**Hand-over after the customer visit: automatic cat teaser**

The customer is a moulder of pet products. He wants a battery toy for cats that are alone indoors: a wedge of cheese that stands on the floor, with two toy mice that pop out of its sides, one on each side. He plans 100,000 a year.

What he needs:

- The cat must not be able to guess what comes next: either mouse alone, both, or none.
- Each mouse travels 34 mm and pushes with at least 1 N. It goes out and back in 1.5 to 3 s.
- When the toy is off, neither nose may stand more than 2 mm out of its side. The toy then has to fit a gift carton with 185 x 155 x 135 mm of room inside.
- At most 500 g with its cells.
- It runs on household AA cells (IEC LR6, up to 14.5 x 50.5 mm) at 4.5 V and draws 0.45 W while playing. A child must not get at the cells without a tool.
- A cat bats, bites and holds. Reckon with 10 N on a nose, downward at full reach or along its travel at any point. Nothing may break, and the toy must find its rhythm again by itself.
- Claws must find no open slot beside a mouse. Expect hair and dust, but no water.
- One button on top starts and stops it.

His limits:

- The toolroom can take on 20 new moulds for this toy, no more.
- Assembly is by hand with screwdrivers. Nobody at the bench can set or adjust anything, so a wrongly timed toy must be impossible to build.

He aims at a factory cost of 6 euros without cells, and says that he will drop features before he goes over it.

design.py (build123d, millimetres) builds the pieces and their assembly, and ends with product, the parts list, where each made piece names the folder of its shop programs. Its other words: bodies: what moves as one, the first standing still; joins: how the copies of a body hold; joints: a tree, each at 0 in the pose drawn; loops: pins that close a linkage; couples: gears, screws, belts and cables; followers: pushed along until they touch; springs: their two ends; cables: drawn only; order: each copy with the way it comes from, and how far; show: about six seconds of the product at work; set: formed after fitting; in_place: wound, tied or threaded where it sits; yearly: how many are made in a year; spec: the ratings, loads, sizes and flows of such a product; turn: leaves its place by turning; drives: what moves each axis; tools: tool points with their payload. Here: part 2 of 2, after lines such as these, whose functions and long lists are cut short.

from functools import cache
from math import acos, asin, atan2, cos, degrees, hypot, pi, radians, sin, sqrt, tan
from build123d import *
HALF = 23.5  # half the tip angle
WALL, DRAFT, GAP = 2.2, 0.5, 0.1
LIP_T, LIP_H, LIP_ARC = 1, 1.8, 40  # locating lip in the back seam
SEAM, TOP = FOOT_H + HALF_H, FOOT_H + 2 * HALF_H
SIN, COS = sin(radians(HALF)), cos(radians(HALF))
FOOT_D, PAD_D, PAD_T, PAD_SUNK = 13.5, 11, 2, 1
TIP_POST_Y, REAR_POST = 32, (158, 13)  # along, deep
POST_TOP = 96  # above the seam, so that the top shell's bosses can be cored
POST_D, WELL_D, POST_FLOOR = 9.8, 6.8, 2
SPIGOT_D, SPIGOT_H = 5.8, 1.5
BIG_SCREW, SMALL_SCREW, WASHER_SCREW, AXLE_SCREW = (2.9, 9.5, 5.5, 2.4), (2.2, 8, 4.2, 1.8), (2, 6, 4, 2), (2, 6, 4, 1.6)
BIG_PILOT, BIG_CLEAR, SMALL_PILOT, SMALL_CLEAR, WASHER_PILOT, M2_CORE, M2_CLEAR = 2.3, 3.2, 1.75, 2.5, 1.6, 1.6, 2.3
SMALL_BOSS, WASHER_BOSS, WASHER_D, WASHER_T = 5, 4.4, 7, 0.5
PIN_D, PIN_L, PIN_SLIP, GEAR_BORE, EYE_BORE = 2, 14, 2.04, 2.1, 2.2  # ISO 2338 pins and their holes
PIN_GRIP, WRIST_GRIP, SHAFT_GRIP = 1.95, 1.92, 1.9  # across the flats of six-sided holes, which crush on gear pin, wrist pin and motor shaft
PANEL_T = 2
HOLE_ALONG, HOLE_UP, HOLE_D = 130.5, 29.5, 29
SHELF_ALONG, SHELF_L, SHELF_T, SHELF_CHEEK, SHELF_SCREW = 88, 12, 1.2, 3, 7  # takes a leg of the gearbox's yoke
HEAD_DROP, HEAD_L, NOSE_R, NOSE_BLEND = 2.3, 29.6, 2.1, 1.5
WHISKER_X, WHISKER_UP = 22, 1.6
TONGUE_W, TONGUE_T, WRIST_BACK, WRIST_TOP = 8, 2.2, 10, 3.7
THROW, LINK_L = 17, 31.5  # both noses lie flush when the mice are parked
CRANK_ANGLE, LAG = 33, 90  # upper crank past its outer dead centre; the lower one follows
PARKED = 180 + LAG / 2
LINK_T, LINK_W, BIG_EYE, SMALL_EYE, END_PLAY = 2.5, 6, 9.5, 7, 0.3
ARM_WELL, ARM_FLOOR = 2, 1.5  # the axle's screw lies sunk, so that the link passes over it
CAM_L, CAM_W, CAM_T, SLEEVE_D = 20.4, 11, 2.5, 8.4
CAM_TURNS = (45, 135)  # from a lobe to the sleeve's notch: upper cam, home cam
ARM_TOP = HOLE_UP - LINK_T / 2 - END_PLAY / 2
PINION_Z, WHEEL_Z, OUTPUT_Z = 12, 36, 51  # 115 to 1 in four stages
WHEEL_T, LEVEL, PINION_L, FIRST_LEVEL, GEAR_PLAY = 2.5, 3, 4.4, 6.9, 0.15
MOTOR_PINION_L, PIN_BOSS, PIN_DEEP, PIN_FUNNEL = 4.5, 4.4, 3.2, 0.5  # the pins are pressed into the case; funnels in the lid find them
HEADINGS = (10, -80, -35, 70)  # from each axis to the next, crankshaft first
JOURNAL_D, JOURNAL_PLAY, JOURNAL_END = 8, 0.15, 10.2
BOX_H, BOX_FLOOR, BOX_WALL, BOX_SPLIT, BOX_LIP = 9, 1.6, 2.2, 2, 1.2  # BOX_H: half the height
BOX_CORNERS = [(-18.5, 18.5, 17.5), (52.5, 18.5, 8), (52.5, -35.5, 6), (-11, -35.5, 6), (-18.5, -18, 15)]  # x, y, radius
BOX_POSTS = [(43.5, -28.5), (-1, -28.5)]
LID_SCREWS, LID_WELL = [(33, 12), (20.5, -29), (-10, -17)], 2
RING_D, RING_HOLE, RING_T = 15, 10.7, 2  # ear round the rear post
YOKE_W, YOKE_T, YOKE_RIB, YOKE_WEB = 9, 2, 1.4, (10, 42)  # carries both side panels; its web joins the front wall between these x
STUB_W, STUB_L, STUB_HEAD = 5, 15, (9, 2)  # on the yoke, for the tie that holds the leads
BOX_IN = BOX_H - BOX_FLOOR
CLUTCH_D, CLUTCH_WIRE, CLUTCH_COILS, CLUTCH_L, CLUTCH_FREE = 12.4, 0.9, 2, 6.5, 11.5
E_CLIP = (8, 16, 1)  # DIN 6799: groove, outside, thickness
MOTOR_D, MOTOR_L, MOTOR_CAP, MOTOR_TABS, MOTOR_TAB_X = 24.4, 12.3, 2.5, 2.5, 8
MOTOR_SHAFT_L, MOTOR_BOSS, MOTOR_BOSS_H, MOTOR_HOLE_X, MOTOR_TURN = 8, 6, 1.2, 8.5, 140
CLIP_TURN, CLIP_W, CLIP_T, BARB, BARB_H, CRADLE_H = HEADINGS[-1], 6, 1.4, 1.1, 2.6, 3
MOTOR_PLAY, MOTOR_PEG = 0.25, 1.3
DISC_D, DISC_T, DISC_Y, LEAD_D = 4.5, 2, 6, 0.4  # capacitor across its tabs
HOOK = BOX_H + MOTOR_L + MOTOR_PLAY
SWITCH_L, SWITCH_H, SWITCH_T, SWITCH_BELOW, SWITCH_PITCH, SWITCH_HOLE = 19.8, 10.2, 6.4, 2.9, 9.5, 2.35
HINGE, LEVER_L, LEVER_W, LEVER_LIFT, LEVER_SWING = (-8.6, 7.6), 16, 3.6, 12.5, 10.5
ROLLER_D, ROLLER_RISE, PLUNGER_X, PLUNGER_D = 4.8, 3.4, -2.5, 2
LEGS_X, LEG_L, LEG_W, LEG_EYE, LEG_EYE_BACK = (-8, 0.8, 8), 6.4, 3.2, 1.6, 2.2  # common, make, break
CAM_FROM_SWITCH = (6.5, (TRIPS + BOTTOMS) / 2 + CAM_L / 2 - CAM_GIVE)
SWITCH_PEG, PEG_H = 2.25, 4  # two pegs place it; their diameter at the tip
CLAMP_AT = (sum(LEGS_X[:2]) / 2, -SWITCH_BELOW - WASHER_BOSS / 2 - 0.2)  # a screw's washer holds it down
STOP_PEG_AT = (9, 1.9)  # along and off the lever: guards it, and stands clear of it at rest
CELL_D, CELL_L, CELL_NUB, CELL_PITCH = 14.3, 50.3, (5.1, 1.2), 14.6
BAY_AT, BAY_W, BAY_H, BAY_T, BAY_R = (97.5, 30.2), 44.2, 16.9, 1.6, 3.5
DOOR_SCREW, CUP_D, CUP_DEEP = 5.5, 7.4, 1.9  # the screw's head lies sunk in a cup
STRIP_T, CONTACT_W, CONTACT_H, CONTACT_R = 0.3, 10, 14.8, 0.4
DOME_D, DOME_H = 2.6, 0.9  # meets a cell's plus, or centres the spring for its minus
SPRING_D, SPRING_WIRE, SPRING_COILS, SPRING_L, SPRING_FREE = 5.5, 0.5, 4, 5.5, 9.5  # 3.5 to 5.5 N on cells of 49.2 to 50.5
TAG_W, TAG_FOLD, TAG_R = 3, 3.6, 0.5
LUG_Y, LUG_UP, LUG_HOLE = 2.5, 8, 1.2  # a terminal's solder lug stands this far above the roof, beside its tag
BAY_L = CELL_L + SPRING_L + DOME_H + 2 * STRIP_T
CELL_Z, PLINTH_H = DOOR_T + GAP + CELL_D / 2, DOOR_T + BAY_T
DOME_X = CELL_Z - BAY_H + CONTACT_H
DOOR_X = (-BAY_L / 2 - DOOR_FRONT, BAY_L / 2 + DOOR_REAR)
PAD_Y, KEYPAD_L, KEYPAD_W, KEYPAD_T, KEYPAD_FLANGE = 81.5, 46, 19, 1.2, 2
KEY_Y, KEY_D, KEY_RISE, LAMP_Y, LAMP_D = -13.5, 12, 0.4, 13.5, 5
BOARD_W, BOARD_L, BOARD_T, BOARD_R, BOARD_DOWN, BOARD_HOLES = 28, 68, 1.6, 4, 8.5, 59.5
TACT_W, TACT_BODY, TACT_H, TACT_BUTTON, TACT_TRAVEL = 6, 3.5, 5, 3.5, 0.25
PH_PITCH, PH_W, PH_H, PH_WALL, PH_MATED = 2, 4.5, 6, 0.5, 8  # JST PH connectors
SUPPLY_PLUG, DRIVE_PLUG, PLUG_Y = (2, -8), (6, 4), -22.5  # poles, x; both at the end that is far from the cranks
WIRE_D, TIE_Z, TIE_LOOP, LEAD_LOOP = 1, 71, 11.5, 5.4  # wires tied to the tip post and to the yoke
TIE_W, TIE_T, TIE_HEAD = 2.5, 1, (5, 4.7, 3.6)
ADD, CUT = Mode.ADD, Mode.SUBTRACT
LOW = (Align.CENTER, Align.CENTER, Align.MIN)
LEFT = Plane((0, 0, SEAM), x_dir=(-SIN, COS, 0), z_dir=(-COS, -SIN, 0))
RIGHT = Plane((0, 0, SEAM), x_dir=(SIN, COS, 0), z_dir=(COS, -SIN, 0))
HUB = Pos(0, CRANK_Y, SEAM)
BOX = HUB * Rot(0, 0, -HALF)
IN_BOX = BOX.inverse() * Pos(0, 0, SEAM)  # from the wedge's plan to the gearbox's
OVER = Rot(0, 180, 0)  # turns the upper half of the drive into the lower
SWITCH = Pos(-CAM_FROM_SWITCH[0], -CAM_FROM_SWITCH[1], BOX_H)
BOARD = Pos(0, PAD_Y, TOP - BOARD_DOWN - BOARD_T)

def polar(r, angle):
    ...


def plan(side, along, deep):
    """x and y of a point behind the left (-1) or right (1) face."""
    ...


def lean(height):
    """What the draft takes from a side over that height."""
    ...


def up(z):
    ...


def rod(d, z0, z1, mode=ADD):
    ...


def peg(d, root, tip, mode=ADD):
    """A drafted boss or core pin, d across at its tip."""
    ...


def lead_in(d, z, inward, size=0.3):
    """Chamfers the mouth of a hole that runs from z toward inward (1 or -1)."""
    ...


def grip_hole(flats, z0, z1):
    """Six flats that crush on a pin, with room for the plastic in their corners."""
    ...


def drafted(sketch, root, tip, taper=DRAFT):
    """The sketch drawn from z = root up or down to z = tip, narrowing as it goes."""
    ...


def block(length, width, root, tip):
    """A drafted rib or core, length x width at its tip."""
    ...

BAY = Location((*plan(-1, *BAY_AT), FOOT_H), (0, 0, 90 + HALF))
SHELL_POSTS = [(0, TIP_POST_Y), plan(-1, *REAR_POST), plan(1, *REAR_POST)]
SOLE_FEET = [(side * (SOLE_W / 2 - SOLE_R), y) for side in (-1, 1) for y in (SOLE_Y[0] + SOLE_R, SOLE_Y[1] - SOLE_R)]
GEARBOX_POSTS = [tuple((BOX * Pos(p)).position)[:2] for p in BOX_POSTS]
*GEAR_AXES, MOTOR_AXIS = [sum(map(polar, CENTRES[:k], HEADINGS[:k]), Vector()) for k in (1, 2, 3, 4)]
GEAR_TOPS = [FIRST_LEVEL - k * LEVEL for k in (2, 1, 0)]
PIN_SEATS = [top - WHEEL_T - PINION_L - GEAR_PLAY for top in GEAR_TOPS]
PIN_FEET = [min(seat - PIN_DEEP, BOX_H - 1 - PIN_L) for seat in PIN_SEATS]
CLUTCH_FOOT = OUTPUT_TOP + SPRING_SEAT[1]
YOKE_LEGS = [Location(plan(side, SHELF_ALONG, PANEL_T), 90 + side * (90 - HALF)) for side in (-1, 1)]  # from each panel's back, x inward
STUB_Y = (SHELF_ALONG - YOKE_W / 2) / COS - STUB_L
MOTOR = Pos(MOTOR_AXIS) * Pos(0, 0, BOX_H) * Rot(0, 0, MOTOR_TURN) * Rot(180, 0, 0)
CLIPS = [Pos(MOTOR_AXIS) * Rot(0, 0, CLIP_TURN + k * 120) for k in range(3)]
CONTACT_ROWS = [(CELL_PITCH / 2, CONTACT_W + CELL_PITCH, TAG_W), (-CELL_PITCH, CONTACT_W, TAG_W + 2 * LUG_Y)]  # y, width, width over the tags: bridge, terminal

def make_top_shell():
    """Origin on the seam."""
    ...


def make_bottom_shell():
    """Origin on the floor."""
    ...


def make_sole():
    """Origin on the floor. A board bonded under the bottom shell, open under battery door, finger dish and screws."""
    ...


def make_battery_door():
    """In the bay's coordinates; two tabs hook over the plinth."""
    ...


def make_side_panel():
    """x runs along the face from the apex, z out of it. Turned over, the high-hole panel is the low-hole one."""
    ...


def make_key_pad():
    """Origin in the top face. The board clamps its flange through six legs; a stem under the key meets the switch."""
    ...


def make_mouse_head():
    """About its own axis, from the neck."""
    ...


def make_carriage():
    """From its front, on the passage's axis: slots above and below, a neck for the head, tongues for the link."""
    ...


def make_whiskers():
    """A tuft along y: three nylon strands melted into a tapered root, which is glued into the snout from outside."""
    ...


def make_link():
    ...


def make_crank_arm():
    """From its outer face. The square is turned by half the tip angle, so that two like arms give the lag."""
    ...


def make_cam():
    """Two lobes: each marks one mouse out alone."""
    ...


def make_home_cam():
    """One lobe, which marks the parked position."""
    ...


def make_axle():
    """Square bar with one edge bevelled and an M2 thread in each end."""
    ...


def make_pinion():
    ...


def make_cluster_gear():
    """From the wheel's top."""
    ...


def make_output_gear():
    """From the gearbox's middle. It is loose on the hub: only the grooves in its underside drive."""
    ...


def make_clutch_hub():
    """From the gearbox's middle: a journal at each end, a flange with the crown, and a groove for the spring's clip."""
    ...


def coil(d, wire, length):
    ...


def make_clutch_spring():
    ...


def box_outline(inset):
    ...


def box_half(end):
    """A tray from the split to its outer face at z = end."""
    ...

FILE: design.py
def switch_seat():
    """From the face that a microswitch lies on: a peg for each of its holes, one that guards its lever, and a boss for its screw."""
    with Locations((-SWITCH_PITCH / 2, 0), (SWITCH_PITCH / 2, 0), Location(HINGE, LEVER_LIFT) * Pos(STOP_PEG_AT)):
        peg(SWITCH_PEG, 0, PEG_H - 0.3)
        with Locations((0, 0, PEG_H - 0.3)):
            Cone(SWITCH_PEG / 2, SWITCH_PEG / 2 - 0.3, 0.3, align=LOW)
    with Locations(CLAMP_AT):
        peg(WASHER_BOSS, 0, SWITCH_T)
        peg(WASHER_PILOT - 0.1, SWITCH_T, -0.4, CUT)
        lead_in(WASHER_PILOT, SWITCH_T, -1, 0.2)


def yoke():
    """In the wedge's plan: two hollow legs that end on the panels' backs, the left one under its shelf and the right one over it."""
    front, rear = SHELF_ALONG - YOKE_W / 2, SHELF_ALONG + YOKE_W / 2
    with BuildSketch() as outline:
        Polygon(plan(-1, front, PANEL_T), (0, front / COS), plan(1, front, PANEL_T), plan(1, rear, PANEL_T), (0, rear / COS), plan(-1, rear, PANEL_T), align=None)
    with BuildSketch() as hollow:
        offset(outline.sketch, -YOKE_RIB, kind=Kind.INTERSECTION, mode=ADD)
    with BuildPart() as legs:
        add(drafted(outline.sketch, YOKE_T, -YOKE_T))
        add(drafted(hollow.sketch, -YOKE_T, 0), mode=CUT)
        with BuildSketch():
            with Locations((0, STUB_Y)):
                Rectangle(STUB_W, STUB_L + 1, align=(Align.CENTER, Align.MIN))
                Rectangle(*STUB_HEAD, align=(Align.CENTER, Align.MIN))
        extrude(amount=YOKE_T)
        for leg, way in zip(YOKE_LEGS, (1, -1)):
            with Locations(leg * Pos(SHELF_SCREW, 0)):
                peg(WASHER_BOSS, 0, -YOKE_T)
                peg(WASHER_PILOT - 0.05, way * YOKE_T, -way * YOKE_T, CUT)
                lead_in(WASHER_PILOT, way * YOKE_T, -way, 0.2)
    return legs.part


def make_gearbox_case():
    ring = (HOLE_ALONG * SIN / COS - REAR_POST[1], REAR_POST[0] - HOLE_ALONG)
    with BuildPart() as case:
        add(box_half(-BOX_H))
        with BuildPart():  # lip
            add(drafted(box_outline(BOX_WALL - LIP_T), BOX_SPLIT, BOX_SPLIT + BOX_LIP))
            add(drafted(box_outline(BOX_WALL), BOX_SPLIT, BOX_SPLIT + BOX_LIP, -DRAFT), mode=CUT)
        with BuildSketch(up(BOX_SPLIT - RING_T)):
            with Locations(ring):
                Circle(RING_D / 2)
                Rectangle(RING_D, RING_D, align=(Align.CENTER, Align.MAX))
            add(box_outline(1), mode=CUT)
            with Locations(ring):
                Circle(RING_HOLE / 2, mode=CUT)
        extrude(amount=RING_T)
        with Locations((YOKE_WEB[0], BOX_CORNERS[2][1] + BOX_WALL / 2)):
            Box(YOKE_WEB[1] - YOKE_WEB[0], YOKE_W / 2, YOKE_T, align=(Align.MIN, Align.MAX, Align.MIN))
        add(IN_BOX * yoke())
        for at, seat, foot in zip(GEAR_AXES, PIN_SEATS, PIN_FEET):
            with Locations(at):
                peg(PIN_BOSS, -BOX_IN - 0.2, seat)
                rod(PIN_BOSS - 0.2, foot - 1.2, -BOX_IN)
                add(grip_hole(PIN_GRIP, foot, foot + PIN_DEEP), mode=CUT)
                lead_in(PIN_D, foot + PIN_DEEP, -1, 0.2)
                peg(PIN_D + 0.4, seat + 1, foot + PIN_DEEP, CUT)
        with Locations(*LID_SCREWS):
            peg(SMALL_BOSS - 0.4, -BOX_IN, BOX_IN - LID_WELL)
            peg(SMALL_PILOT - 0.15, BOX_IN - LID_WELL, -BOX_IN + 0.2, CUT)
            lead_in(SMALL_PILOT, BOX_IN - LID_WELL, -1)
        with Locations(*BOX_POSTS):
            rod(SPIGOT_D, -BOX_H - SPIGOT_H, -BOX_H)
            peg(SPIGOT_D - 0.2, -BOX_IN, 0)
            peg(BIG_PILOT - 0.1, -BOX_H - SPIGOT_H, 0, CUT)
            lead_in(BIG_PILOT, -BOX_H - SPIGOT_H, 1)
        rod(JOURNAL_D + 3, -BOX_H - 1, -BOX_H)
        rod(JOURNAL_D, -BOX_H - 1, -BOX_IN, CUT)
        lead_in(JOURNAL_D, -BOX_IN, -1, 0.2)
        with Locations(Rot(0, 0, HALF) * OVER * SWITCH):
            switch_seat()
    return case.part


def clip_window():
    """The room under a finger's barb, which opens through the lid."""
    return Pos(MOTOR_D / 2 + GAP - BARB, 0) * block(2 * BARB, CLIP_W + 0.4, BOX_IN - 0.5, HOOK)


def make_gearbox_lid():
    inner = MOTOR_D / 2 + GAP
    with BuildPart() as lid:
        add(box_half(BOX_H))
        add(drafted(box_outline(BOX_WALL - LIP_T - GAP), BOX_SPLIT, BOX_SPLIT + BOX_LIP + 2 * GAP), mode=CUT)
        for at, top, foot in zip(GEAR_AXES, GEAR_TOPS, PIN_FEET):
            with Locations(at):
                peg(PIN_BOSS, BOX_IN + 0.2, top + GEAR_PLAY)
                peg(PIN_SLIP, top, max(foot + PIN_L + GAP, BOX_IN), CUT)
                with Locations((0, 0, top + GEAR_PLAY)):
                    Cone(PIN_SLIP / 2 + PIN_FUNNEL, PIN_SLIP / 2, 0.6 * PIN_FUNNEL, align=LOW, mode=CUT)
        with Locations(*LID_SCREWS):
            rod(SMALL_SCREW[2] + 2.6, BOX_IN - LID_WELL, BOX_IN)
            rod(SMALL_SCREW[2] + 0.4, BOX_H - LID_WELL, BOX_H, CUT)
            rod(SMALL_CLEAR, BOX_SPLIT, BOX_H, CUT)
        rod(JOURNAL_D + 3, BOX_H, BOX_H + 1)
        rod(JOURNAL_D, BOX_IN, BOX_H + 1, CUT)
        lead_in(JOURNAL_D, BOX_IN, 1, 0.2)
        with Locations(Rot(0, 0, HALF) * SWITCH):
            switch_seat()
        with BuildSketch(up(BOX_H)):  # the motor's cradle, open at the fingers
            with Locations(MOTOR_AXIS):
                Circle(inner + CLIP_T)
                Circle(inner, mode=CUT)
            with Locations(*[clip * Pos(inner, 0) for clip in CLIPS]):
                Rectangle(CLIP_W, CLIP_W + 3, mode=CUT)
        extrude(amount=CRADLE_H)
        with Locations(MOTOR):
            rod(MOTOR_BOSS + GAP, 0, BOX_FLOOR, CUT)
            with GridLocations(2 * MOTOR_HOLE_X, 1, 2, 1):
                rod(MOTOR_PEG, -2, 0)
        with BuildPart(mode=Mode.PRIVATE) as finger:
            with BuildSketch(Plane.XZ):
                Polygon((inner, BOX_H), (inner + CLIP_T + 2 * lean(MOTOR_L + BARB_H), BOX_H), (inner + CLIP_T, HOOK + BARB_H), (inner + 0.3, HOOK + BARB_H),
                        (inner - BARB, HOOK + 0.5), (inner - BARB, HOOK), (inner, HOOK), align=None)
            extrude(amount=CLIP_W / 2, both=True)
            add(block(HOLE_D, CLIP_W - 3 * lean(HOOK), BOX_H, HOOK + BARB_H), mode=Mode.INTERSECT)
        with Locations(*CLIPS):
            add(finger.part)
            add(clip_window(), mode=CUT)
    return lid.part


# ---------------------------------------------------------------- electrics
def contact_outline(bridge):
    """x runs up from the door's side; the tag, and a terminal's lug, pass through the bay's roof."""
    half = (CONTACT_W + bridge * CELL_PITCH) / 2
    corners = [(0, half), (0, -half), (CONTACT_H, -half)]
    for y, length in [(0, TAG_L)] if bridge else [(-LUG_Y, TAG_L), (LUG_Y, BAY_T + LUG_UP)]:
        corners += [(CONTACT_H + x, y + way * TAG_W / 2) for x, way in ((0, -1), (length, -1), (length, 1), (0, 1))]
    return corners + [(CONTACT_H, half)]


def dome_places(bridge):
    return [(DOME_X, y) for y in ((-CELL_PITCH / 2, CELL_PITCH / 2) if bridge else (0,))]


TAG_L = BAY_T - TAG_R + pi / 2 * (TAG_R + STRIP_T / 2) + TAG_FOLD
LUG_EYE = (CONTACT_H + BAY_T + LUG_UP - TAG_W / 2, LUG_Y)


def flat_contact(bridge):
    """As stamped: a dome for each cell that it meets, and on a terminal an eye for the wire."""
    with BuildPart() as plate:
        with BuildSketch() as outline:
            Polygon(*contact_outline(bridge), align=None)
            fillet(outline.vertices(), CONTACT_R)
            if not bridge:
                with Locations(LUG_EYE):
                    Circle(LUG_HOLE / 2, mode=CUT)
        extrude(amount=STRIP_T)
        for z, mode in ((STRIP_T, ADD), (0, CUT)):
            with Locations(*[(*at, z) for at in dome_places(bridge)]):
                Cone(DOME_D / 2 + DOME_H, DOME_D / 2, DOME_H, align=LOW, mode=mode)
    return plate.part


def contact(bridge):
    """As fitted, with its tag folded down on the roof; a terminal's lug stays upright."""
    flat, bend = flat_contact(bridge), Vector(CONTACT_H + BAY_T - TAG_R, 0 if bridge else -LUG_Y, STRIP_T + TAG_R)
    beyond = Box(TAG_L, TAG_W + 1, 2 * bend.Z, align=(Align.MIN, Align.CENTER, Align.CENTER), mode=Mode.PRIVATE)
    with BuildPart() as tag:
        add(flat)
        add(Pos(CONTACT_H + TAG_L - TAG_FOLD, bend.Y) * beyond, mode=Mode.INTERSECT)
    with BuildPart() as plate:
        add(flat)
        add(Pos(bend.X, bend.Y) * beyond, mode=CUT)
        revolve(plate.faces().filter_by(Axis.X).sort_by_distance(bend)[0], Axis(bend, (0, -1, 0)), 90)
        with Locations(Pos(bend.X, 0, bend.Z) * Rot(0, -90, 0) * Pos(TAG_FOLD - TAG_L - CONTACT_H, 0, -bend.Z)):
            add(tag.part)
    return plate.part


def make_bridge_contact():
    return contact(True)


def make_terminal_contact():
    return contact(False)


def make_cell_spring():
    return coil(SPRING_D, SPRING_WIRE, SPRING_L)


def make_control_board():
    with BuildPart() as board:
        with BuildSketch():
            RectangleRounded(BOARD_W, BOARD_L, BOARD_R)
            with GridLocations(1, BOARD_HOLES, 1, 2):
                Circle(SMALL_CLEAR / 2, mode=CUT)
        extrude(amount=BOARD_T)
    return board.part


# ---------------------------------------------------------------- bought parts
def make_motor():
    with BuildPart() as motor:
        rod(MOTOR_D, MOTOR_CAP - MOTOR_L, 0)
        fillet(motor.edges().group_by(Axis.Z)[-1], 0.9)
        rod(MOTOR_D - 1, -MOTOR_L, 0)
        rod(MOTOR_BOSS, -MOTOR_L - MOTOR_TABS / 2, MOTOR_BOSS_H)
        rod(PIN_D + 0.04, -MOTOR_BOSS_H - 1, MOTOR_BOSS_H, CUT)
        with Locations(*[(x, 0, -MOTOR_L - MOTOR_TABS) for x in (-MOTOR_TAB_X, MOTOR_TAB_X)]):
            Box(0.4, 2.4, MOTOR_TABS, align=LOW)
        with GridLocations(2 * MOTOR_HOLE_X, 1, 2, 1):
            rod(1.6, -3, 0, CUT)  # the lid's pegs stand in its M2 holes, here at their core size
    return motor.part


def make_motor_shaft():
    with BuildPart() as shaft:
        rod(PIN_D, -MOTOR_BOSS_H - 0.9, MOTOR_SHAFT_L)
        chamfer(shaft.edges().group_by(Axis.Z)[-1], 0.2)
    return shaft.part


def make_motor_capacitor():
    """In the motor's coordinates, its leads bent to the tabs."""
    z = -MOTOR_L - MOTOR_TABS / 2
    with BuildPart() as capacitor:
        with BuildLine(up(z)):
            FilletPolyline((-MOTOR_TAB_X, 1.2), (-MOTOR_TAB_X, DISC_Y), (MOTOR_TAB_X, DISC_Y), (MOTOR_TAB_X, 1.2), radius=1.5)
        with BuildSketch(Plane((-MOTOR_TAB_X, 1.2, z), z_dir=(0, 1, 0))):
            Circle(LEAD_D / 2)
        sweep()
        with Locations((0, DISC_Y)):
            rod(DISC_D, z - DISC_T / 2, z + DISC_T / 2)
        fillet(capacitor.edges().group_by(Axis.Z)[0] + capacitor.edges().group_by(Axis.Z)[-1], 0.6)
    return capacitor.part


def make_switch_case():
    top = SWITCH_H - SWITCH_BELOW
    with BuildPart() as case:
        with Locations((0, top - SWITCH_H / 2)):
            Box(SWITCH_L, SWITCH_H, SWITCH_T, align=LOW)
        chamfer(case.edges().filter_by(Axis.Z), 0.4)
        with GridLocations(SWITCH_PITCH, 1, 2, 1):
            rod(SWITCH_HOLE, 0, SWITCH_T, CUT)
        with Locations((PLUNGER_X, top - 1.4, SWITCH_T / 2)):
            Box(PLUNGER_D + 0.9, 2.8, PLUNGER_D + 0.1, mode=CUT)
        with Locations((*HINGE, SWITCH_T / 2)):
            Cylinder(0.65, LEVER_W + 0.2, mode=CUT)
        with BuildSketch(up(SWITCH_T - 1.2)):  # joint of case and cover
            with Locations((0, top - SWITCH_H / 2)):
                Rectangle(SWITCH_L, SWITCH_H)
                Rectangle(SWITCH_L - 0.4, SWITCH_H - 0.4, mode=CUT)
        extrude(amount=0.15, mode=CUT)
    return case.part


def make_switch_terminals():
    with BuildPart() as legs:
        with Locations(*[(x, -SWITCH_BELOW - LEG_L, SWITCH_T / 2) for x in LEGS_X]):
            Box(0.5, LEG_L, LEG_W, align=(Align.CENTER, Align.MIN, Align.CENTER))
            with Locations((0, LEG_EYE_BACK)):
                Cylinder(LEG_EYE / 2, 1, rotation=(0, 90, 0), mode=CUT)
    return legs.part


def make_switch_lever():
    """At rest, in the switch's coordinates, with its roller and the plunger."""
    under = (PLUNGER_X - HINGE[0]) * tan(radians(LEVER_LIFT)) + HINGE[1] - 0.1
    foot = SWITCH_H - SWITCH_BELOW - 1
    with BuildPart() as lever:
        with Locations(Location((*HINGE, SWITCH_T / 2), (0, 0, LEVER_LIFT))):
            Cylinder(0.6, LEVER_W)
            Box(LEVER_L, 0.3, LEVER_W, align=(Align.MIN, Align.CENTER, Align.CENTER))
            with Locations(*[(LEVER_L, ROLLER_RISE / 2 + 0.3, way * (LEVER_W / 2 - 0.15)) for way in (-1, 1)]):
                Box(2, ROLLER_RISE + 0.9, 0.3)
            with Locations((LEVER_L, ROLLER_RISE)):
                Cylinder(ROLLER_D / 2, LEVER_W - 0.6)
                Cylinder(0.6, LEVER_W + 0.4)
        with Locations(Location((PLUNGER_X, 0, SWITCH_T / 2), (-90, 0, 0))):
            rod(PLUNGER_D, foot, under)
    return lever.part


def make_key_switch():
    with BuildPart() as body:
        Box(TACT_W, TACT_W, TACT_BODY, align=LOW)
        with GridLocations(7.5, 4.5, 2, 2):
            Box(1.5, 0.7, 0.3, align=LOW)
        rod(TACT_BUTTON + 0.2, TACT_BODY - 0.8 - TACT_TRAVEL, TACT_BODY, CUT)
    return body.part


def make_key_button():
    with BuildPart() as button:
        rod(TACT_BUTTON, TACT_BODY - 0.8, TACT_H)
        chamfer(button.edges().group_by(Axis.Z)[-1], 0.15)
    return button.part


def make_lamp():
    with BuildPart() as lamp:
        rod(LAMP_D + 0.8, 0, 1)
        rod(LAMP_D, 1, BOARD_DOWN + GAP)
        fillet(lamp.edges().group_by(Axis.Z)[-1], 0.3)
    return lamp.part


def socket(poles):
    """JST PH header, top entry, with its keyway."""
    length = (poles + 1) * PH_PITCH
    with BuildPart() as header:
        Box(length, PH_W, PH_H, align=LOW)
        with Locations((0, 0, 1.5)):
            Box(length - 2 * PH_WALL, PH_W - 2 * PH_WALL, PH_H, align=LOW, mode=CUT)
            with Locations((0, PH_W / 2)):
                Box(length - 2 * PH_PITCH - 0.4, 2 * PH_WALL, PH_H, align=LOW, mode=CUT)
    return header.part


def plug(poles):
    """JST PH housing as mated, in its header's coordinates."""
    length = (poles + 1) * PH_PITCH
    with BuildPart() as housing:
        with Locations((0, 0, 1.5)):
            Box(length - 2 * PH_WALL + 0.04, PH_W - 2 * PH_WALL + 0.04, PH_MATED - 1.5, align=LOW)
            with Locations((0, PH_W / 2 - PH_WALL)):
                Box(length - 2 * PH_PITCH - 0.6, 2 * PH_WALL, PH_MATED - 1.5, align=LOW)
        with Locations((0, 0, PH_MATED - 1)):
            Box(length, PH_W, 1, align=LOW)
    return housing.part


def make_supply_socket():
    return socket(SUPPLY_PLUG[0])


def make_supply_plug():
    return plug(SUPPLY_PLUG[0])


def make_drive_socket():
    return socket(DRIVE_PLUG[0])


def make_drive_plug():
    return plug(DRIVE_PLUG[0])


def screw(d, length, head_d, head_h, washer=False):
    """Thread-forming pan head screw with a cross recess."""
    with BuildPart() as part:
        rod(head_d, 0, head_h)
        fillet(part.edges().group_by(Axis.Z)[-1], 0.4 * head_h)
        if washer:
            rod(WASHER_D, 0, WASHER_T)
        rod(d, 0.8 * d - length, 0)
        with Locations((0, 0, -length)):
            Cone(0.1 * d, d / 2, 0.8 * d, align=LOW)
        with Locations((0, 0, head_h)):
            with PolarLocations(0, 2, angular_range=180):
                Box(0.55 * head_d, 0.12 * head_d, head_h, mode=CUT)
    return part.part


def make_post_screw():
    return screw(*BIG_SCREW)


def make_small_screw():
    return screw(*SMALL_SCREW)


def make_pivot_screw():
    return screw(*WASHER_SCREW, washer=True)


def make_switch_screw():
    return screw(*WASHER_SCREW, washer=True)


def make_panel_screw():
    return screw(*WASHER_SCREW, washer=True)


def make_axle_screw():
    """ISO 7045 pan head screw."""
    d, length, head_d, head_h = AXLE_SCREW
    with BuildPart() as part:
        rod(head_d, 0, head_h)
        fillet(part.edges().group_by(Axis.Z)[-1], head_h / 2)
        rod(d, -length, 0)
        chamfer(part.edges().group_by(Axis.Z)[0], 0.24)
        with Locations((0, 0, head_h)):
            with PolarLocations(0, 2, angular_range=180):
                Box(0.55 * head_d, 0.12 * head_d, head_h, mode=CUT)
    return part.part


def make_clutch_clip():
    """Open toward +x; three lands bear in the groove."""
    groove, outside, thick = E_CLIP
    with BuildPart() as clip:
        with BuildSketch():
            Circle(outside / 2)
            Circle(groove / 2, mode=CUT)
            Rectangle(outside, 0.84 * groove, align=(Align.MIN, Align.CENTER), mode=CUT)
            with Locations(*[polar(0.4 * groove, angle) for angle in (-115, 115)]):
                Circle(groove / 4, mode=CUT)
        extrude(amount=thick)
    return clip.part


def plain_pin():
    with BuildPart() as pin:
        rod(PIN_D, 0, PIN_L)
        chamfer(pin.edges().filter_by(GeomType.CIRCLE), 0.2)
    return pin.part


def make_gear_pin():
    return plain_pin()


def make_wrist_pin():
    return plain_pin()


def cable_tie(loop):
    """Drawn round a bundle along y, its tail cut flush toward -z."""
    r = loop / 2
    with BuildPart() as tie:
        with Locations((-r - TIE_T / 2, 0, -r - TIE_HEAD[2] / 2)):
            Box(*TIE_HEAD)
            fillet(tie.edges().filter_by(Axis.Z), TIE_T)
            fillet(tie.faces().sort_by(Axis.Z)[0].edges(), TIE_T / 3)
            Box(2 * TIE_T, TIE_W + 0.6, TIE_HEAD[2], mode=CUT)
            Box(TIE_T, TIE_W, TIE_HEAD[2])
        with BuildSketch(Plane.XZ):
            for size, mode in ((r + TIE_T, ADD), (r, CUT)):
                Circle(size, mode=mode)
                Rectangle(size, size, align=Align.MAX, mode=mode)
        extrude(amount=TIE_W / 2, both=True)
    return tie.part


def make_cable_tie():
    return cable_tie(TIE_LOOP)


def make_lead_tie():
    return cable_tie(LEAD_LOOP)


def make_foot():
    with BuildPart() as foot:
        with Locations((0, 0, -PAD_T)):
            Cone(0.42 * PAD_D, PAD_D / 2, PAD_T, align=LOW)
    return foot.part


def make_cell():
    with BuildPart() as cell:
        rod(CELL_D, 0, CELL_L - CELL_NUB[1])
        chamfer(cell.edges().filter_by(GeomType.CIRCLE), 0.4)
        rod(CELL_NUB[0], 0, CELL_L)
    return cell.part


# ---------------------------------------------------------------- the pose
def stroke(heading, angle, way):
    """Places of arm, link and mouse for a slide that points to heading, above (1) or below (-1) the gearbox."""
    turn, slant = Rot(0, 0, heading), asin(THROW * sin(radians(angle)) / LINK_L)
    out = THROW * cos(radians(angle)) + LINK_L * cos(slant)
    arm = HUB * turn * Rot(0, 0, angle) * Rot(90 - 90 * way, 0, 0) * Pos(0, 0, ARM_TOP)
    link = HUB * turn * Pos(polar(THROW, angle)) * Pos(0, 0, way * HOLE_UP) * Rot(0, 0, -degrees(slant))
    return arm, link, HUB * turn * Pos(out + WRIST_BACK, 0, way * HOLE_UP), out


def meshed(angle, count, heading):
    """The angle of the pinion that lies toward heading from a wheel."""
    return heading + 180 - (180 - (heading - angle) * count) / PINION_Z


def lever_pressed(*lobe_angles):
    """How far a cam, with its lobes turned so in its switch's coordinates, has swung the lever."""
    lobes = [Vector(CAM_FROM_SWITCH) + polar((CAM_L - CAM_W) / 2, angle) - Vector(HINGE) for angle in lobe_angles]
    lobe, arm, apart = min(lobes, key=lambda v: v.length), hypot(LEVER_L, ROLLER_RISE), (CAM_W + ROLLER_D) / 2
    opening = acos(min((arm**2 + lobe.length**2 - apart**2) / (2 * arm * lobe.length), 1))
    return max(LEVER_LIFT + degrees(atan2(ROLLER_RISE, LEVER_L) + opening - atan2(lobe.Y, lobe.X)), 0)


def point(place, *local):
    return tuple((place * Pos(*local)).position)


def way_of(place, *local):
    return tuple(Vector(point(place, *local)) - place.position)


ARMS, LINKS, MICE, OUTS = zip(stroke(180 + HALF, CRANK_ANGLE, 1), stroke(-HALF, CRANK_ANGLE - LAG, -1))
HEADS = [mouse * Pos(0, 0, -HEAD_DROP) for mouse in MICE]
SQUARE = 180 + CRANK_ANGLE
CAM_ANGLES = (SQUARE - CAM_TURNS[0], 360 + LAG - SQUARE - CAM_TURNS[1])  # each seen from its own side of the gearbox
SIDES = (HUB, HUB * OVER)
SWITCHES = [side * SWITCH for side in SIDES]
CAMS = [side * Pos(0, 0, JOURNAL_END) * Rot(0, 0, angle) for side, angle in zip(SIDES, CAM_ANGLES)]
PRESSED = [lever_pressed(CAM_ANGLES[0], CAM_ANGLES[0] + 180), lever_pressed(CAM_ANGLES[1])]
SHAFT = HUB * Rot(0, 0, SQUARE)
GEAR_ANGLES = [SQUARE + HALF]
for count, heading in zip((OUTPUT_Z, WHEEL_Z, WHEEL_Z, WHEEL_Z), HEADINGS):
    GEAR_ANGLES.append(meshed(GEAR_ANGLES[-1], count, heading))
CONTACTS = [[BAY * Rot(0, 0, end) * Plane((-BAY_L / 2, y, BAY_H - CONTACT_H), x_dir=(0, 0, 1), z_dir=(1, 0, 0)).location for end in (0, 180)] for y, *_ in CONTACT_ROWS]
SPRINGS = [BAY * Pos(0, k * CELL_PITCH, CELL_Z) * Rot(0, -90 if k else 90, 0) * Pos(0, 0, STRIP_T - BAY_L / 2) for k in (-1, 0, 1)]
TIED_R = POST_D / 2 + lean(POST_TOP - TIE_Z + TIE_W / 2)  # the tip post under the tie
TIE = Pos(0, TIP_POST_Y + TIE_LOOP / 2 - TIED_R, TIE_Z) * Rot(90, 0, 0)
LEAD_TIE = Pos(0, STUB_Y + STUB_HEAD[1] + TIE_HEAD[1] / 2 + 0.5, SEAM + YOKE_T / 2)
TUFTS = [head * Pos(WHISKER_X, 0, WHISKER_UP) * Rot(0, 0, side) for head in HEADS for side in (0, 180)]
SHELF_SCREWS = [face.location * Pos(SHELF_ALONG, lean(SHELF_SCREW - WASHER_D / 2) - YOKE_T - SHELF_T, -PANEL_T - SHELF_SCREW) * Rot(90, 0, 0) for face in (LEFT, RIGHT)]
SUPPLY, DRIVE = [BOARD * Pos(x, PLUG_Y) * OVER for _, x in (SUPPLY_PLUG, DRIVE_PLUG)]
KEY = BOARD * Pos(0, KEY_Y, BOARD_T)
FROM_BELOW = Rot(180, 0, 0)

if __name__ == "__main__":
    panel, head, carriage, whiskers, link = make_side_panel(), make_mouse_head(), make_carriage(), make_whiskers(), make_link()

    arm, cluster, gear_pin, wrist_pin = make_crank_arm(), make_cluster_gear(), make_gear_pin(), make_wrist_pin()
    axle_screw, panel_screw = make_axle_screw(), make_panel_screw()
    switch, legs, lever, bridge, terminal = make_switch_case(), make_switch_terminals(), make_switch_lever(), make_bridge_contact(), make_terminal_contact()
    post_screw, small_screw, pivot_screw, switch_screw = make_post_screw(), make_small_screw(), make_pivot_screw(), make_switch_screw()
    foot, cell, spring, head_seat = make_foot(), make_cell(), make_cell_spring(), SPIGOT_H + POST_FLOOR
    assembly = Compound(children=[
        Location() * make_bottom_shell(),  # Bottom shell-1
        Pos(0, 0, SEAM) * make_top_shell(),  # Top shell-1
        LEFT.location * panel,  # Side panel-1
        RIGHT.location * panel,  # Side panel-2
        BAY * make_battery_door(),  # Battery door-1
        Location() * make_sole(),  # Sole-1
        Pos(0, PAD_Y, TOP) * make_key_pad(),  # Key pad-1
        *[place * head for place in HEADS],  # Mouse head
        *[place * carriage for place in MICE],  # Carriage
        *[place * whiskers for place in TUFTS],  # Whiskers
        *[place * Pos(-WRIST_BACK, 0, WRIST_TOP - PIN_L) * wrist_pin for place in MICE],  # Wrist pin
        *[place * link for place in LINKS],  # Link
        *[place * arm for place in ARMS],  # Crank arm
        *[place * Pos(THROW, 0, LINK_T + END_PLAY) * pivot_screw for place in ARMS],  # Pivot screw
        *[place * Pos(0, 0, -ARM_WELL) * axle_screw for place in ARMS],  # Axle screw
        CAMS[0] * make_cam(),  # Cam-1
        CAMS[1] * make_home_cam(),  # Home cam-1
        SHAFT * make_axle(),  # Axle-1
        SHAFT * make_clutch_hub(),  # Clutch hub-1
        SHAFT * make_output_gear(),  # Output gear-1
        SHAFT * Pos(0, 0, CLUTCH_FOOT) * make_clutch_spring(),  # Clutch spring-1
        SHAFT * Pos(0, 0, CLUTCH_FOOT + CLUTCH_L) * make_clutch_clip(),  # Clutch clip-1
        BOX * make_gearbox_case(),  # Gearbox case-1
        BOX * make_gearbox_lid(),  # Gearbox lid-1
        *[BOX * Pos(at) * Pos(0, 0, top) * Rot(0, 0, angle) * cluster for at, top, angle in zip(GEAR_AXES, GEAR_TOPS, GEAR_ANGLES[1:])],  # Cluster gear
        *[BOX * Pos(at) * Pos(0, 0, z) * gear_pin for at, z in zip(GEAR_AXES, PIN_FEET)],  # Gear pin
        BOX * Pos(MOTOR_AXIS) * Pos(0, 0, FIRST_LEVEL + GAP - MOTOR_PINION_L) * Rot(0, 0, GEAR_ANGLES[-1]) * make_pinion(),  # Pinion-1
        BOX * MOTOR * make_motor(),  # Motor-1
        BOX * MOTOR * make_motor_shaft(),  # Motor shaft-1
        BOX * MOTOR * make_motor_capacitor(),  # Motor capacitor-1
        *[place * switch for place in SWITCHES],  # Cam switch
        *[place * legs for place in SWITCHES],  # Switch terminals
        *[place * Pos(HINGE) * Rot(0, 0, -angle) * Pos(-Vector(HINGE)) * lever for place, angle in zip(SWITCHES, PRESSED)],  # Switch lever
        *[place * Pos(*CLAMP_AT, SWITCH_T) * switch_screw for place in SWITCHES],  # Switch screw
        *[place * panel_screw for place in SHELF_SCREWS],  # Panel screw
        *[place * bridge for place in CONTACTS[0]],  # Bridge contact
        *[place * terminal for place in CONTACTS[1]],  # Terminal contact
        *[place * spring for place in SPRINGS],  # Cell spring
        *[place * Pos(0, 0, SPRING_L) * cell for place in SPRINGS],  # Cell
        TIE * make_cable_tie(),  # Cable tie-1
        LEAD_TIE * make_lead_tie(),  # Lead tie-1
        BOARD * make_control_board(),  # Control board-1
        KEY * make_key_switch(),  # Key switch-1
        KEY * make_key_button(),  # Key button-1
        BOARD * Pos(0, LAMP_Y, BOARD_T) * make_lamp(),  # Lamp-1
        SUPPLY * make_supply_socket(),  # Supply socket-1
        SUPPLY * make_supply_plug(),  # Supply plug-1
        DRIVE * make_drive_socket(),  # Drive socket-1
        DRIVE * make_drive_plug(),  # Drive plug-1
        *[Pos(*at, POST_TOP - head_seat) * FROM_BELOW * post_screw for at in SHELL_POSTS],  # Post screw
        *[Pos(*at, SEAM - BOX_H - head_seat) * FROM_BELOW * post_screw for at in GEARBOX_POSTS],  # Post screw
        *[BOX * Pos(*at, BOX_H - LID_WELL) * small_screw for at in LID_SCREWS],  # Small screw
        *[BOARD * Pos(0, way * BOARD_HOLES / 2) * FROM_BELOW * small_screw for way in (-1, 1)],  # Small screw
        BAY * Pos(BAY_L / 2 + DOOR_SCREW, 0, CUP_DEEP) * FROM_BELOW * small_screw,  # Small screw-6
        *[Pos(*at, PAD_T) * foot for at in SHELL_POSTS + SOLE_FEET],  # Foot
    ])

X, Y, Z, DOWN, FORWARD = (1, 0, 0), (0, 1, 0), (0, 0, 1), (0, 0, -1), (0, -1, 0)
LEVELS = ("upper", "lower")
OUTWARD = [way_of(place, *X) for place in MICE]
STROKES = [[LINK_L - THROW - out, LINK_L + THROW - out] for out in OUTS]
ARCH_Z, LOOP_Z = 82, 22  # wires: their height before the tip post's tie, and the foot of their slack behind it
SPRUNG = ["Bridge contact-2", "Bridge contact-1", "Terminal contact-2"]  # what carries each cell's spring


def copies(name, *numbers):
    return [f"{name}-{k}" for k in numbers]


def moulded(folder, material, finish):
    return {"folder": folder, "material": material, "finish": finish}


def pole(plug_at, poles, k):
    """The wire's end in a plug, counted from the left."""
    return point(plug_at, ((poles - 1) / 2 - k) * PH_PITCH, 0, PH_MATED)


def wire(colour, lane, to_post, end):
    """Eight wires run down through the tip post's tie, lane 0 on the left. The 140 from there to the plugs lets the top shell
    be turned over beside the toy; this slack hangs in the empty tip, and is too short to reach a crank."""
    x, y, _ = polar(TIED_R + WIRE_D / 2, 90 + (3.5 - lane) * 11) + Vector(0, TIP_POST_Y)
    aside = x + (4 if x > 0 else -4)
    tied = [((x, y + 7, ARCH_Z), FORWARD), ((x, y, TIE_Z), DOWN), ((x, y + 4, TIE_Z - 14), DOWN)]
    slack = [((aside, y + 12, LOOP_Z), Y), ((aside, end[1], LOOP_Z + 12), Z), ((aside, end[1], ARCH_Z), Z), (end, Z)]
    way = [["housing", list(at), list(Vector(heading).normalized())] for at, heading in to_post + tied + slack]
    return {"d": WIRE_D, "finish": f"{colour} plastic", "through": way}


def drive_wire(colour, k, to_yoke, across, over):
    """Over (1) or under (-1) the yoke's stub, through the tie that takes the pull off its solder joint."""
    x, y, z = point(LEAD_TIE, across * WIRE_D, 0, over * (YOKE_T + WIRE_D) / 2)
    tied = [((x, y + TIE_W, z), FORWARD), ((x, STUB_Y - 2, z), FORWARD)]
    return wire(colour, k + 1, to_yoke + tied, pole(DRIVE, DRIVE_PLUG[0], k))


def switch_wires():
    for k, (side, leg, colour) in enumerate(((0, 0, "white"), (0, 1, "yellow"), (1, 1, "blue"), (1, 0, "grey"))):
        lug = Vector(point(SWITCHES[side], LEGS_X[leg], -SWITCH_BELOW - LEG_L, SWITCH_T / 2))
        way = 1 - 2 * side
        down = (0.6 * lug.X, lug.Y - 11, lug.Z - way * 2), (-lug.X / 8, -1, -way * 0.6)
        yield drive_wire(colour, k, [(lug, FORWARD), down], k - 1.5 - side, way)


def motor_wires():
    for k, (x, colour) in enumerate(((MOTOR_TAB_X, "orange"), (-MOTOR_TAB_X, "violet"))):
        tab = Vector(point(BOX * MOTOR, x, 0, -MOTOR_L - MOTOR_TABS))
        arch = [(tab, Z), (tab + Vector(-5, -7, 7), (-1, -2, 0)), ((7 + 3 * k, STUB_Y + 22, SEAM + 12), (-1, -2, -2))]
        yield drive_wire(colour, k + 4, arch, k + 0.5, 1)


def supply_wires():
    for k, (place, side, colour) in enumerate(zip(CONTACTS[1][::-1], (-1, 1), ("black", "red"))):
        eye = Vector(point(place, *LUG_EYE, STRIP_T / 2))
        rise = [(eye, Z), (eye + Vector(-side * 4, -6, 10), (-side, -2, 1)), ((side * 12, STUB_Y - 9, SEAM - 6), (0, -1, 2))]
        yield wire(colour, 7 * k, rise, pole(SUPPLY, SUPPLY_PLUG[0], k))


def mouse_groups(k):
    tufts = [step(f"Whiskers-{n + 1}", way_of(TUFTS[n], *Y), 10) for n in (2 * k, 2 * k + 1)]
    return {"group": f"{LEVELS[k]} head", "steps": [{"put": [f"Mouse head-{k + 1}"]}, *tufts]}, {"group": f"{LEVELS[k]} mouse", "steps": [
        {"put": [f"Carriage-{k + 1}"]},
        step(f"Link-{k + 1}", way_of(LINKS[k], -1, 0, 0), 20),
        step(f"Wrist pin-{k + 1}", Z, 30),
        step(f"@{LEVELS[k]} head", OUTWARD[k], 15)]}


def step(names, way, travel):
    return {"put": [names] if isinstance(names, str) else names, "from": way, "travel": travel}


WHITE, YELLOW, NATURAL, ACETAL = "#e9ebec plastic", "#f2c200 plastic", "#f4f1e6 plastic", "acetal (POM)"
MOTOR_NAME = "small brushed DC motor 300, 3.7 V, 4300 rpm"
SWITCH_NAME = "subminiature microswitch with lever, roller, 20 x 10, 5 A, solder"
KEY_NAME = "tactile switch 6 x 6 x 5, surface mount, 1.6 N"
PIN = {"bought": f"ISO2338 {PIN_D}x{PIN_L}"}
WASHER_HEAD = {"bought": "washer-head thread-forming screw 2 x 6", "material": "steel", "finish": "zinc steel", "grams": 0.35,
               "threads": [{"male": True, "d": WASHER_SCREW[0], "pitch": -0.9, "from": [0, 0, 0], "to": [0, 0, -WASHER_SCREW[1]]}]}
NYLON_TIE = {"bought": "cable tie 2.5 x 100, nylon, 80 N", "material": "pa66", "finish": "natural white nylon", "grams": 0.3, "flexible": True}
CAM_COPIES = ("Cam-1", "Home cam-1")

# Supply: one rail, 4.5 V from three AA cells, 0.1 A running, 0.24 A with the clutch slipping and 0.43 A at the start, by the red
#   and black wires to J1, then through a transistor that blocks reversed cells and a 0.75 A resettable fuse.
# Motor: a 0.2 A resettable fuse of its own, H-bridge Q2 to Q5 (4 A), orange and violet wires from J2. While the cells are fresh,
#   controller U1 pulses the bridge down to the motor's 3.7 V. There is no brake; the bridge shorts the motor to stop it.
# Cam switches: common and make of each reach U1 by two wires to J2. The lower one closes once a turn, when both mice are in; the
#   upper one twice, when one mouse is out alone. Both cams lie behind the clutch. Swapped cams do no harm: at power-up U1 takes the
#   switch that closes twice running for the two-lobed cam's, and doesn't play if both close at once. It turns the crank to the
#   home mark at power-up, after a slip and at the end of a session, holds a lone mouse out for 1 s, and stops the motor when no
#   mark comes for 2 s.
# Key and lamp stand on the board; a press during a session ends it, so U1 parks the mice before it switches the bridge off.
product = {
    "name": "Cheese-wedge cat teaser with two sliding mice",
    "yearly": 100000,
    "pieces": {
        "Bottom shell": moulded("bottom_shell", "ABS", WHITE),
        "Top shell": moulded("top_shell", "ABS", WHITE),
        "Side panel": moulded("side_panel", "ABS", WHITE),
        "Battery door": moulded("battery_door", "ABS", WHITE),
        "Sole": moulded("sole", "ABS", WHITE),
        "Key pad": moulded("key_pad", "silicone", "#dcdfd8 rubber"),
        "Mouse head": moulded("mouse_head", "ABS", YELLOW),
        "Carriage": moulded("carriage", "ABS", YELLOW),
        "Link": moulded("link", ACETAL, NATURAL),
        "Crank arm": moulded("crank_arm", ACETAL, NATURAL),
        "Cam": moulded("cam", ACETAL, NATURAL),
        "Home cam": moulded("home_cam", ACETAL, NATURAL),
        "Clutch hub": moulded("clutch_hub", ACETAL, NATURAL),
        "Output gear": moulded("output_gear", ACETAL, NATURAL),
        "Cluster gear": moulded("cluster_gear", ACETAL, NATURAL),
        "Pinion": moulded("pinion", ACETAL, NATURAL),
        "Gearbox case": moulded("gearbox_case", "ABS", "light grey plastic"),
        "Gearbox lid": moulded("gearbox_lid", "ABS", "light grey plastic"),
        "Axle": {"folder": "axle", "material": "free-cutting steel 11SMnPb30", "finish": "zinc steel"},
        "Clutch spring": {"folder": "clutch_spring", "material": "spring steel", "finish": "phosphated steel"},
        "Bridge contact": {"folder": "bridge_contact", "material": "steel DC01", "finish": "nickel", "set": True},
        "Terminal contact": {"folder": "terminal_contact", "material": "steel DC01", "finish": "nickel", "set": True},
        "Cell spring": {"folder": "cell_spring", "material": "spring steel", "finish": "nickel"},
        "Control board": {"folder": "control_board", "material": "FR4", "finish": "green plastic"},
        "Whiskers": {"bought": "nylon filament 0.3, three lengths of 15", "material": "PA6", "finish": "#f6ecd0 plastic", "grams": 0.01},
        "Motor": {"bought": MOTOR_NAME, "material": "steel", "finish": "zinc steel", "grams": 21.6},
        "Motor shaft": {"bought": MOTOR_NAME, "material": "steel", "finish": "steel", "grams": 0.24},
        "Motor capacitor": {"bought": "ceramic disc capacitor 100 nF 50 V", "material": "ceramic", "finish": "#c8862d plastic", "grams": 0.1},
        "Cam switch": {"bought": SWITCH_NAME, "material": "pbt", "finish": "black plastic", "grams": 1.3},
        "Switch terminals": {"bought": SWITCH_NAME, "material": "brass", "finish": "silver-plated", "grams": 0.28},
        "Switch lever": {"bought": SWITCH_NAME, "material": "stainless steel 301", "finish": "stainless steel", "grams": 0.25},
        "Key switch": {"bought": KEY_NAME, "material": "pa6", "finish": "black plastic", "grams": 0.25},
        "Key button": {"bought": KEY_NAME, "material": "pom", "finish": "grey plastic", "grams": 0.03},
        "Lamp": {"bought": "flat-top LED 5 mm, red, diffused, 2 V 20 mA", "material": "epoxy", "finish": "#8f908c plastic", "grams": 0.3},
        "Supply socket": {"bought": "JST PH header B2B-PH-K, 2 A", "material": "pa6", "finish": NATURAL, "grams": 0.15},
        "Supply plug": {"bought": "JST PH plug PHR-2 with crimp contacts, 2 A", "material": "pa6", "finish": NATURAL, "grams": 0.15},
        "Drive socket": {"bought": "JST PH header B6B-PH-K, 2 A", "material": "pa6", "finish": NATURAL, "grams": 0.35},
        "Drive plug": {"bought": "JST PH plug PHR-6 with crimp contacts, 2 A", "material": "pa6", "finish": NATURAL, "grams": 0.4},
        "Cell": {"bought": "CELL AA", "grams": 23},
        "Gear pin": PIN,
        "Wrist pin": PIN,
        "Clutch clip": {"bought": f"DIN6799 {E_CLIP[0]}"},
        "Post screw": {"bought": "TAPPING 2.9x9.5"},
        "Small screw": {"bought": "TAPPING 2.2x8"},
        "Axle screw": {"bought": "ISO7045 M2x6"},
        "Switch screw": WASHER_HEAD,
        "Pivot screw": WASHER_HEAD,
        "Panel screw": WASHER_HEAD,
        "Cable tie": NYLON_TIE,
        "Lead tie": NYLON_TIE,
        "Foot": {"bought": f"FOOT {PAD_D}x{PAD_T}"},
    },
    "bodies": {
        "housing": ["Bottom shell-1"],
        "crankshaft": ["Output gear-1", "Clutch hub-1", "Clutch spring-1", "Clutch clip-1", "Axle-1", *CAM_COPIES,
                       *[c for name in ("Crank arm", "Axle screw", "Pivot screw") for c in copies(name, 1, 2)]],
        **{f"cluster {k}": [f"Cluster gear-{k}"] for k in (1, 2, 3)},
        "rotor": ["Motor shaft-1", "Pinion-1"],
        **{f"{level} link": [f"Link-{k}"] for k, level in enumerate(LEVELS, 1)},
        **{f"{level} mouse": [f"Carriage-{k}", f"Mouse head-{k}", f"Wrist pin-{k}", *copies("Whiskers", 2 * k - 1, 2 * k)] for k, level in enumerate(LEVELS, 1)},
        **{f"{level} lever": [f"Switch lever-{k}"] for k, level in enumerate(LEVELS, 1)},
        "key": ["Key button-1"],
    },
    "joins": [
        *[[f"Mouse head-{k}", f"Carriage-{k}", "glue"] for k in (1, 2)],
        *[[name, f"Mouse head-{k}", "glue"] for k in (1, 2) for name in copies("Whiskers", 2 * k - 1, 2 * k)],
        *[[f"Wrist pin-{k}", f"Carriage-{k}", "press"] for k in (1, 2)],
        *[[name, "Gearbox case-1", "press"] for name in copies("Gear pin", 1, 2, 3)],
        *[[name, "Bottom shell-1", "stake"] for name in copies("Bridge contact", 1, 2) + copies("Terminal contact", 1, 2)],  # tags folded over
        *[[f"Cell spring-{k}", name, "solder"] for k, name in enumerate(SPRUNG, 1)],
        ["Cable tie-1", "Bottom shell-1", "tie"],
        ["Lead tie-1", "Gearbox case-1", "tie"],
        ["Pinion-1", "Motor shaft-1", "press"],
        ["Motor-1", "Gearbox lid-1", "snap"],
        ["Motor capacitor-1", "Motor-1", "solder"],
        *[[name, "Control board-1", "solder"] for name in ("Key switch-1", "Lamp-1", "Supply socket-1", "Drive socket-1")],
        *[[f"{name} plug-1", f"{name} socket-1", "press"] for name in ("Supply", "Drive")],  # friction catches that pull apart by hand
        ["Sole-1", "Bottom shell-1", "glue"],
        *[[name, "Bottom shell-1", "glue"] for name in copies("Foot", 1, 2, 3)],
        *[[name, "Sole-1", "glue"] for name in copies("Foot", 4, 5, 6, 7)],
    ],
    "joints": [
        {"name": "crank", "type": "hinge", "on": "housing", "moves": "crankshaft", "at": point(HUB, 0, 0, 0), "axis": Z},
        *[{"name": f"cluster {k}", "type": "hinge", "on": "housing", "moves": f"cluster {k}", "at": point(BOX, *at), "axis": Z} for k, at in enumerate(GEAR_AXES, 1)],
        {"name": "rotor", "type": "hinge", "on": "housing", "moves": "rotor", "at": point(BOX * MOTOR, 0, 0, 0), "axis": Z},
        *[{"name": f"{level} crank pin", "type": "hinge", "on": "crankshaft", "moves": f"{level} link", "at": point(at, 0, 0, 0), "axis": Z} for level, at in zip(LEVELS, LINKS)],
        *[{"name": f"{level} slide", "type": "slide", "on": "housing", "moves": f"{level} mouse", "at": point(at, 0, 0, 0), "axis": axis, "range": travel}
          for level, at, axis, travel in zip(LEVELS, MICE, OUTWARD, STROKES)],
        *[{"name": f"{level} lever", "type": "hinge", "on": "housing", "moves": f"{level} lever", "at": point(at, *HINGE, SWITCH_T / 2), "axis": way_of(at, *DOWN),
           "range": [-angle, LEVER_SWING - angle]} for level, at, angle in zip(LEVELS, SWITCHES, PRESSED)],
        {"name": "key", "type": "slide", "on": "housing", "moves": "key", "at": point(KEY, 0, 0, TACT_H), "axis": DOWN, "range": [0, TACT_TRAVEL]},
    ],
    "loops": [{"between": [f"{level} link", f"{level} mouse"], "at": point(at, -WRIST_BACK, 0, 0), "axis": Z} for level, at in zip(LEVELS, MICE)],
    "couples": [  # the rotor drives the crank; the train is listed the other way, from the driven axis
        {"follows": "cluster 1", "drive": "crank", "ratio": -OUTPUT_Z / PINION_Z, "between": ["Cluster gear-1", "Output gear-1"]},
        {"follows": "cluster 2", "drive": "cluster 1", "ratio": -WHEEL_Z / PINION_Z, "between": ["Cluster gear-2", "Cluster gear-1"]},
        {"follows": "cluster 3", "drive": "cluster 2", "ratio": -WHEEL_Z / PINION_Z, "between": ["Cluster gear-3", "Cluster gear-2"]},
        {"follows": "rotor", "drive": "cluster 3", "ratio": -WHEEL_Z / PINION_Z, "between": ["Pinion-1", "Cluster gear-3"]},
    ],
    "followers": [{"joint": f"{level} lever", "between": [f"Switch lever-{k}", CAM_COPIES[k - 1]], "toward": -1} for k, level in enumerate(LEVELS, 1)],
    "springs": [
        *[{"copy": f"Cell spring-{k}", "from": ["housing", point(at, 0, 0, 0)], "to": ["housing", point(at, 0, 0, SPRING_L)]} for k, at in enumerate(SPRINGS, 1)],
        {"copy": "Clutch spring-1", "from": ["crankshaft", point(HUB, 0, 0, CLUTCH_FOOT)], "to": ["crankshaft", point(HUB, 0, 0, CLUTCH_FOOT + CLUTCH_L)]},
    ],
    # The motor gives 0.6 mN m at 3,440 rpm and 3 mN m stalled; the four stages pass on about two thirds, and the clutch caps the peak.
    "drives": [{"joint": "crank", "by": ["Motor-1", "Motor shaft-1"], "rated": 0.045, "peak": 0.12, "speed": 180, "brake": False}],
    "tools": [{"on": f"Mouse head-{k}", "at": point(at, HEAD_L, 0, 0), "payload_kg": 0} for k, at in enumerate(HEADS, 1)],
    "cables": [*supply_wires(), *motor_wires(), *switch_wires()],
    "order": [
        *mouse_groups(0),
        *mouse_groups(1),
        *[{"group": f"sprung contact {k}", "steps": [{"put": [name]}, step(f"Cell spring-{k}", way_of(at, *Z), 10)]}
          for k, (name, at) in enumerate(zip(SPRUNG, SPRINGS), 1)],
        {"group": "clutch", "steps": [
            {"put": ["Clutch hub-1"]},
            step("Output gear-1", Z, 20),
            step("Clutch spring-1", Z, 15),
            step("Clutch clip-1", way_of(SHAFT, -1, 0, 0), 15)]},
        {"group": "lid", "steps": [
            {"put": ["Gearbox lid-1"]},
            step(["Motor-1", "Motor shaft-1"], Z, 30),
            step("Pinion-1", DOWN, 15),
            step("Motor capacitor-1", Z, 10),
            step(["Cam switch-1", "Switch terminals-1", "Switch lever-1"], Z, 25),
            step("Switch screw-1", Z, 25)]},
        {"group": "drive", "steps": [  # motor and switches come with their leads soldered on
            {"put": ["Gearbox case-1"]},
            step(copies("Gear pin", 1, 2, 3), Z, 20),
            step("@clutch", Z, 25),
            *[step(gear, Z, 20) for gear in copies("Cluster gear", 1, 2, 3)],
            step("@lid", Z, 20),
            step(copies("Small screw", 1, 2, 3), Z, 25),
            step(["Cam switch-2", "Switch terminals-2", "Switch lever-2"], DOWN, 15),
            step("Switch screw-2", DOWN, 20),
            {"put": ["Lead tie-1"], "in_place": "tied"},
            step("Axle-1", Z, 60),
            *[step(name, way, 30) for k, way in ((1, Z), (2, DOWN)) for name in (CAM_COPIES[k - 1], f"Crank arm-{k}", f"Axle screw-{k}")],
            *[step(name, way, 30) for k, way in ((1, Z), (2, DOWN)) for name in (f"@{LEVELS[k - 1]} mouse", f"Pivot screw-{k}")],
            step("Side panel-2", OUTWARD[1], 90),
            step("Panel screw-2", DOWN, 60),
            step("Side panel-1", OUTWARD[0], 90),
            step("Panel screw-1", Z, 60)]},
        {"group": "board", "steps": [
            {"put": ["Control board-1"]},
            step(["Key switch-1", "Key button-1"], Z, 10),
            step("Lamp-1", Z, 10),
            step(["Supply socket-1", "Drive socket-1"], DOWN, 10)]},
        {"group": "top", "steps": [
            {"put": ["Top shell-1"]},
            step("Key pad-1", DOWN, 65),
            step("@board", DOWN, 65),
            step(copies("Small screw", 4, 5), DOWN, 60),
            step(["Supply plug-1", "Drive plug-1"], DOWN, 50)]},  # plugged in last, with the top upside down beside the toy
        {"put": ["Bottom shell-1"]},
        step("Sole-1", DOWN, 10),
        *[step(name, DOWN, 30) for name in ("Terminal contact-1", *[f"@sprung contact {k}" for k in (1, 2, 3)])],
        step("@drive", Z, 100),
        step(copies("Post screw", 4, 5), DOWN, 65),
        {"put": ["Cable tie-1"], "in_place": "tied"},
        step("@top", Z, 70),
        step(copies("Post screw", 1, 2, 3), DOWN, 105),
        step(copies("Foot", 1, 2, 3, 4, 5, 6, 7), DOWN, 10),
        *[step(cell, DOWN, 25) for cell in copies("Cell", 1, 2, 3)],
        {**step("Battery door-1", DOWN, 15), "turn": {"at": point(BAY, DOOR_X[0], 0, 0), "axis": way_of(BAY, *Y), "angle": 32}},
        step("Small screw-6", DOWN, 15),
    ],
    "show": [
        {"move": {"key": TACT_TRAVEL}, "seconds": 0.2},
        {"move": {"key": 0}, "light": True, "seconds": 0.2},
        *[{"move": {"crank": angle - CRANK_ANGLE}, "seconds": seconds, "steady": True} for angle, seconds in (
            (PARKED, 1.1), (PARKED + 105, 0.8), (PARKED, 0.6), (PARKED - 105, 0.8), (PARKED, 0.6), (720 + CRANK_ANGLE, 3))],
    ],
    "spec": {
        "size": [None, 165, 120],
        "grams": 452,
        "volts": 4.5,
        "watts": 0.45,
        "work": [{"drive": "crank", "by": "motor", "out": f"{level} slide", "travel": 2 * THROW, "newtons": 1, "rated": 45} for level in LEVELS],
        "loads": [{"on": f"Mouse head-{k}", "newtons": 10, "way": DOWN} for k in (1, 2)],  # a cat's paw
    },
}
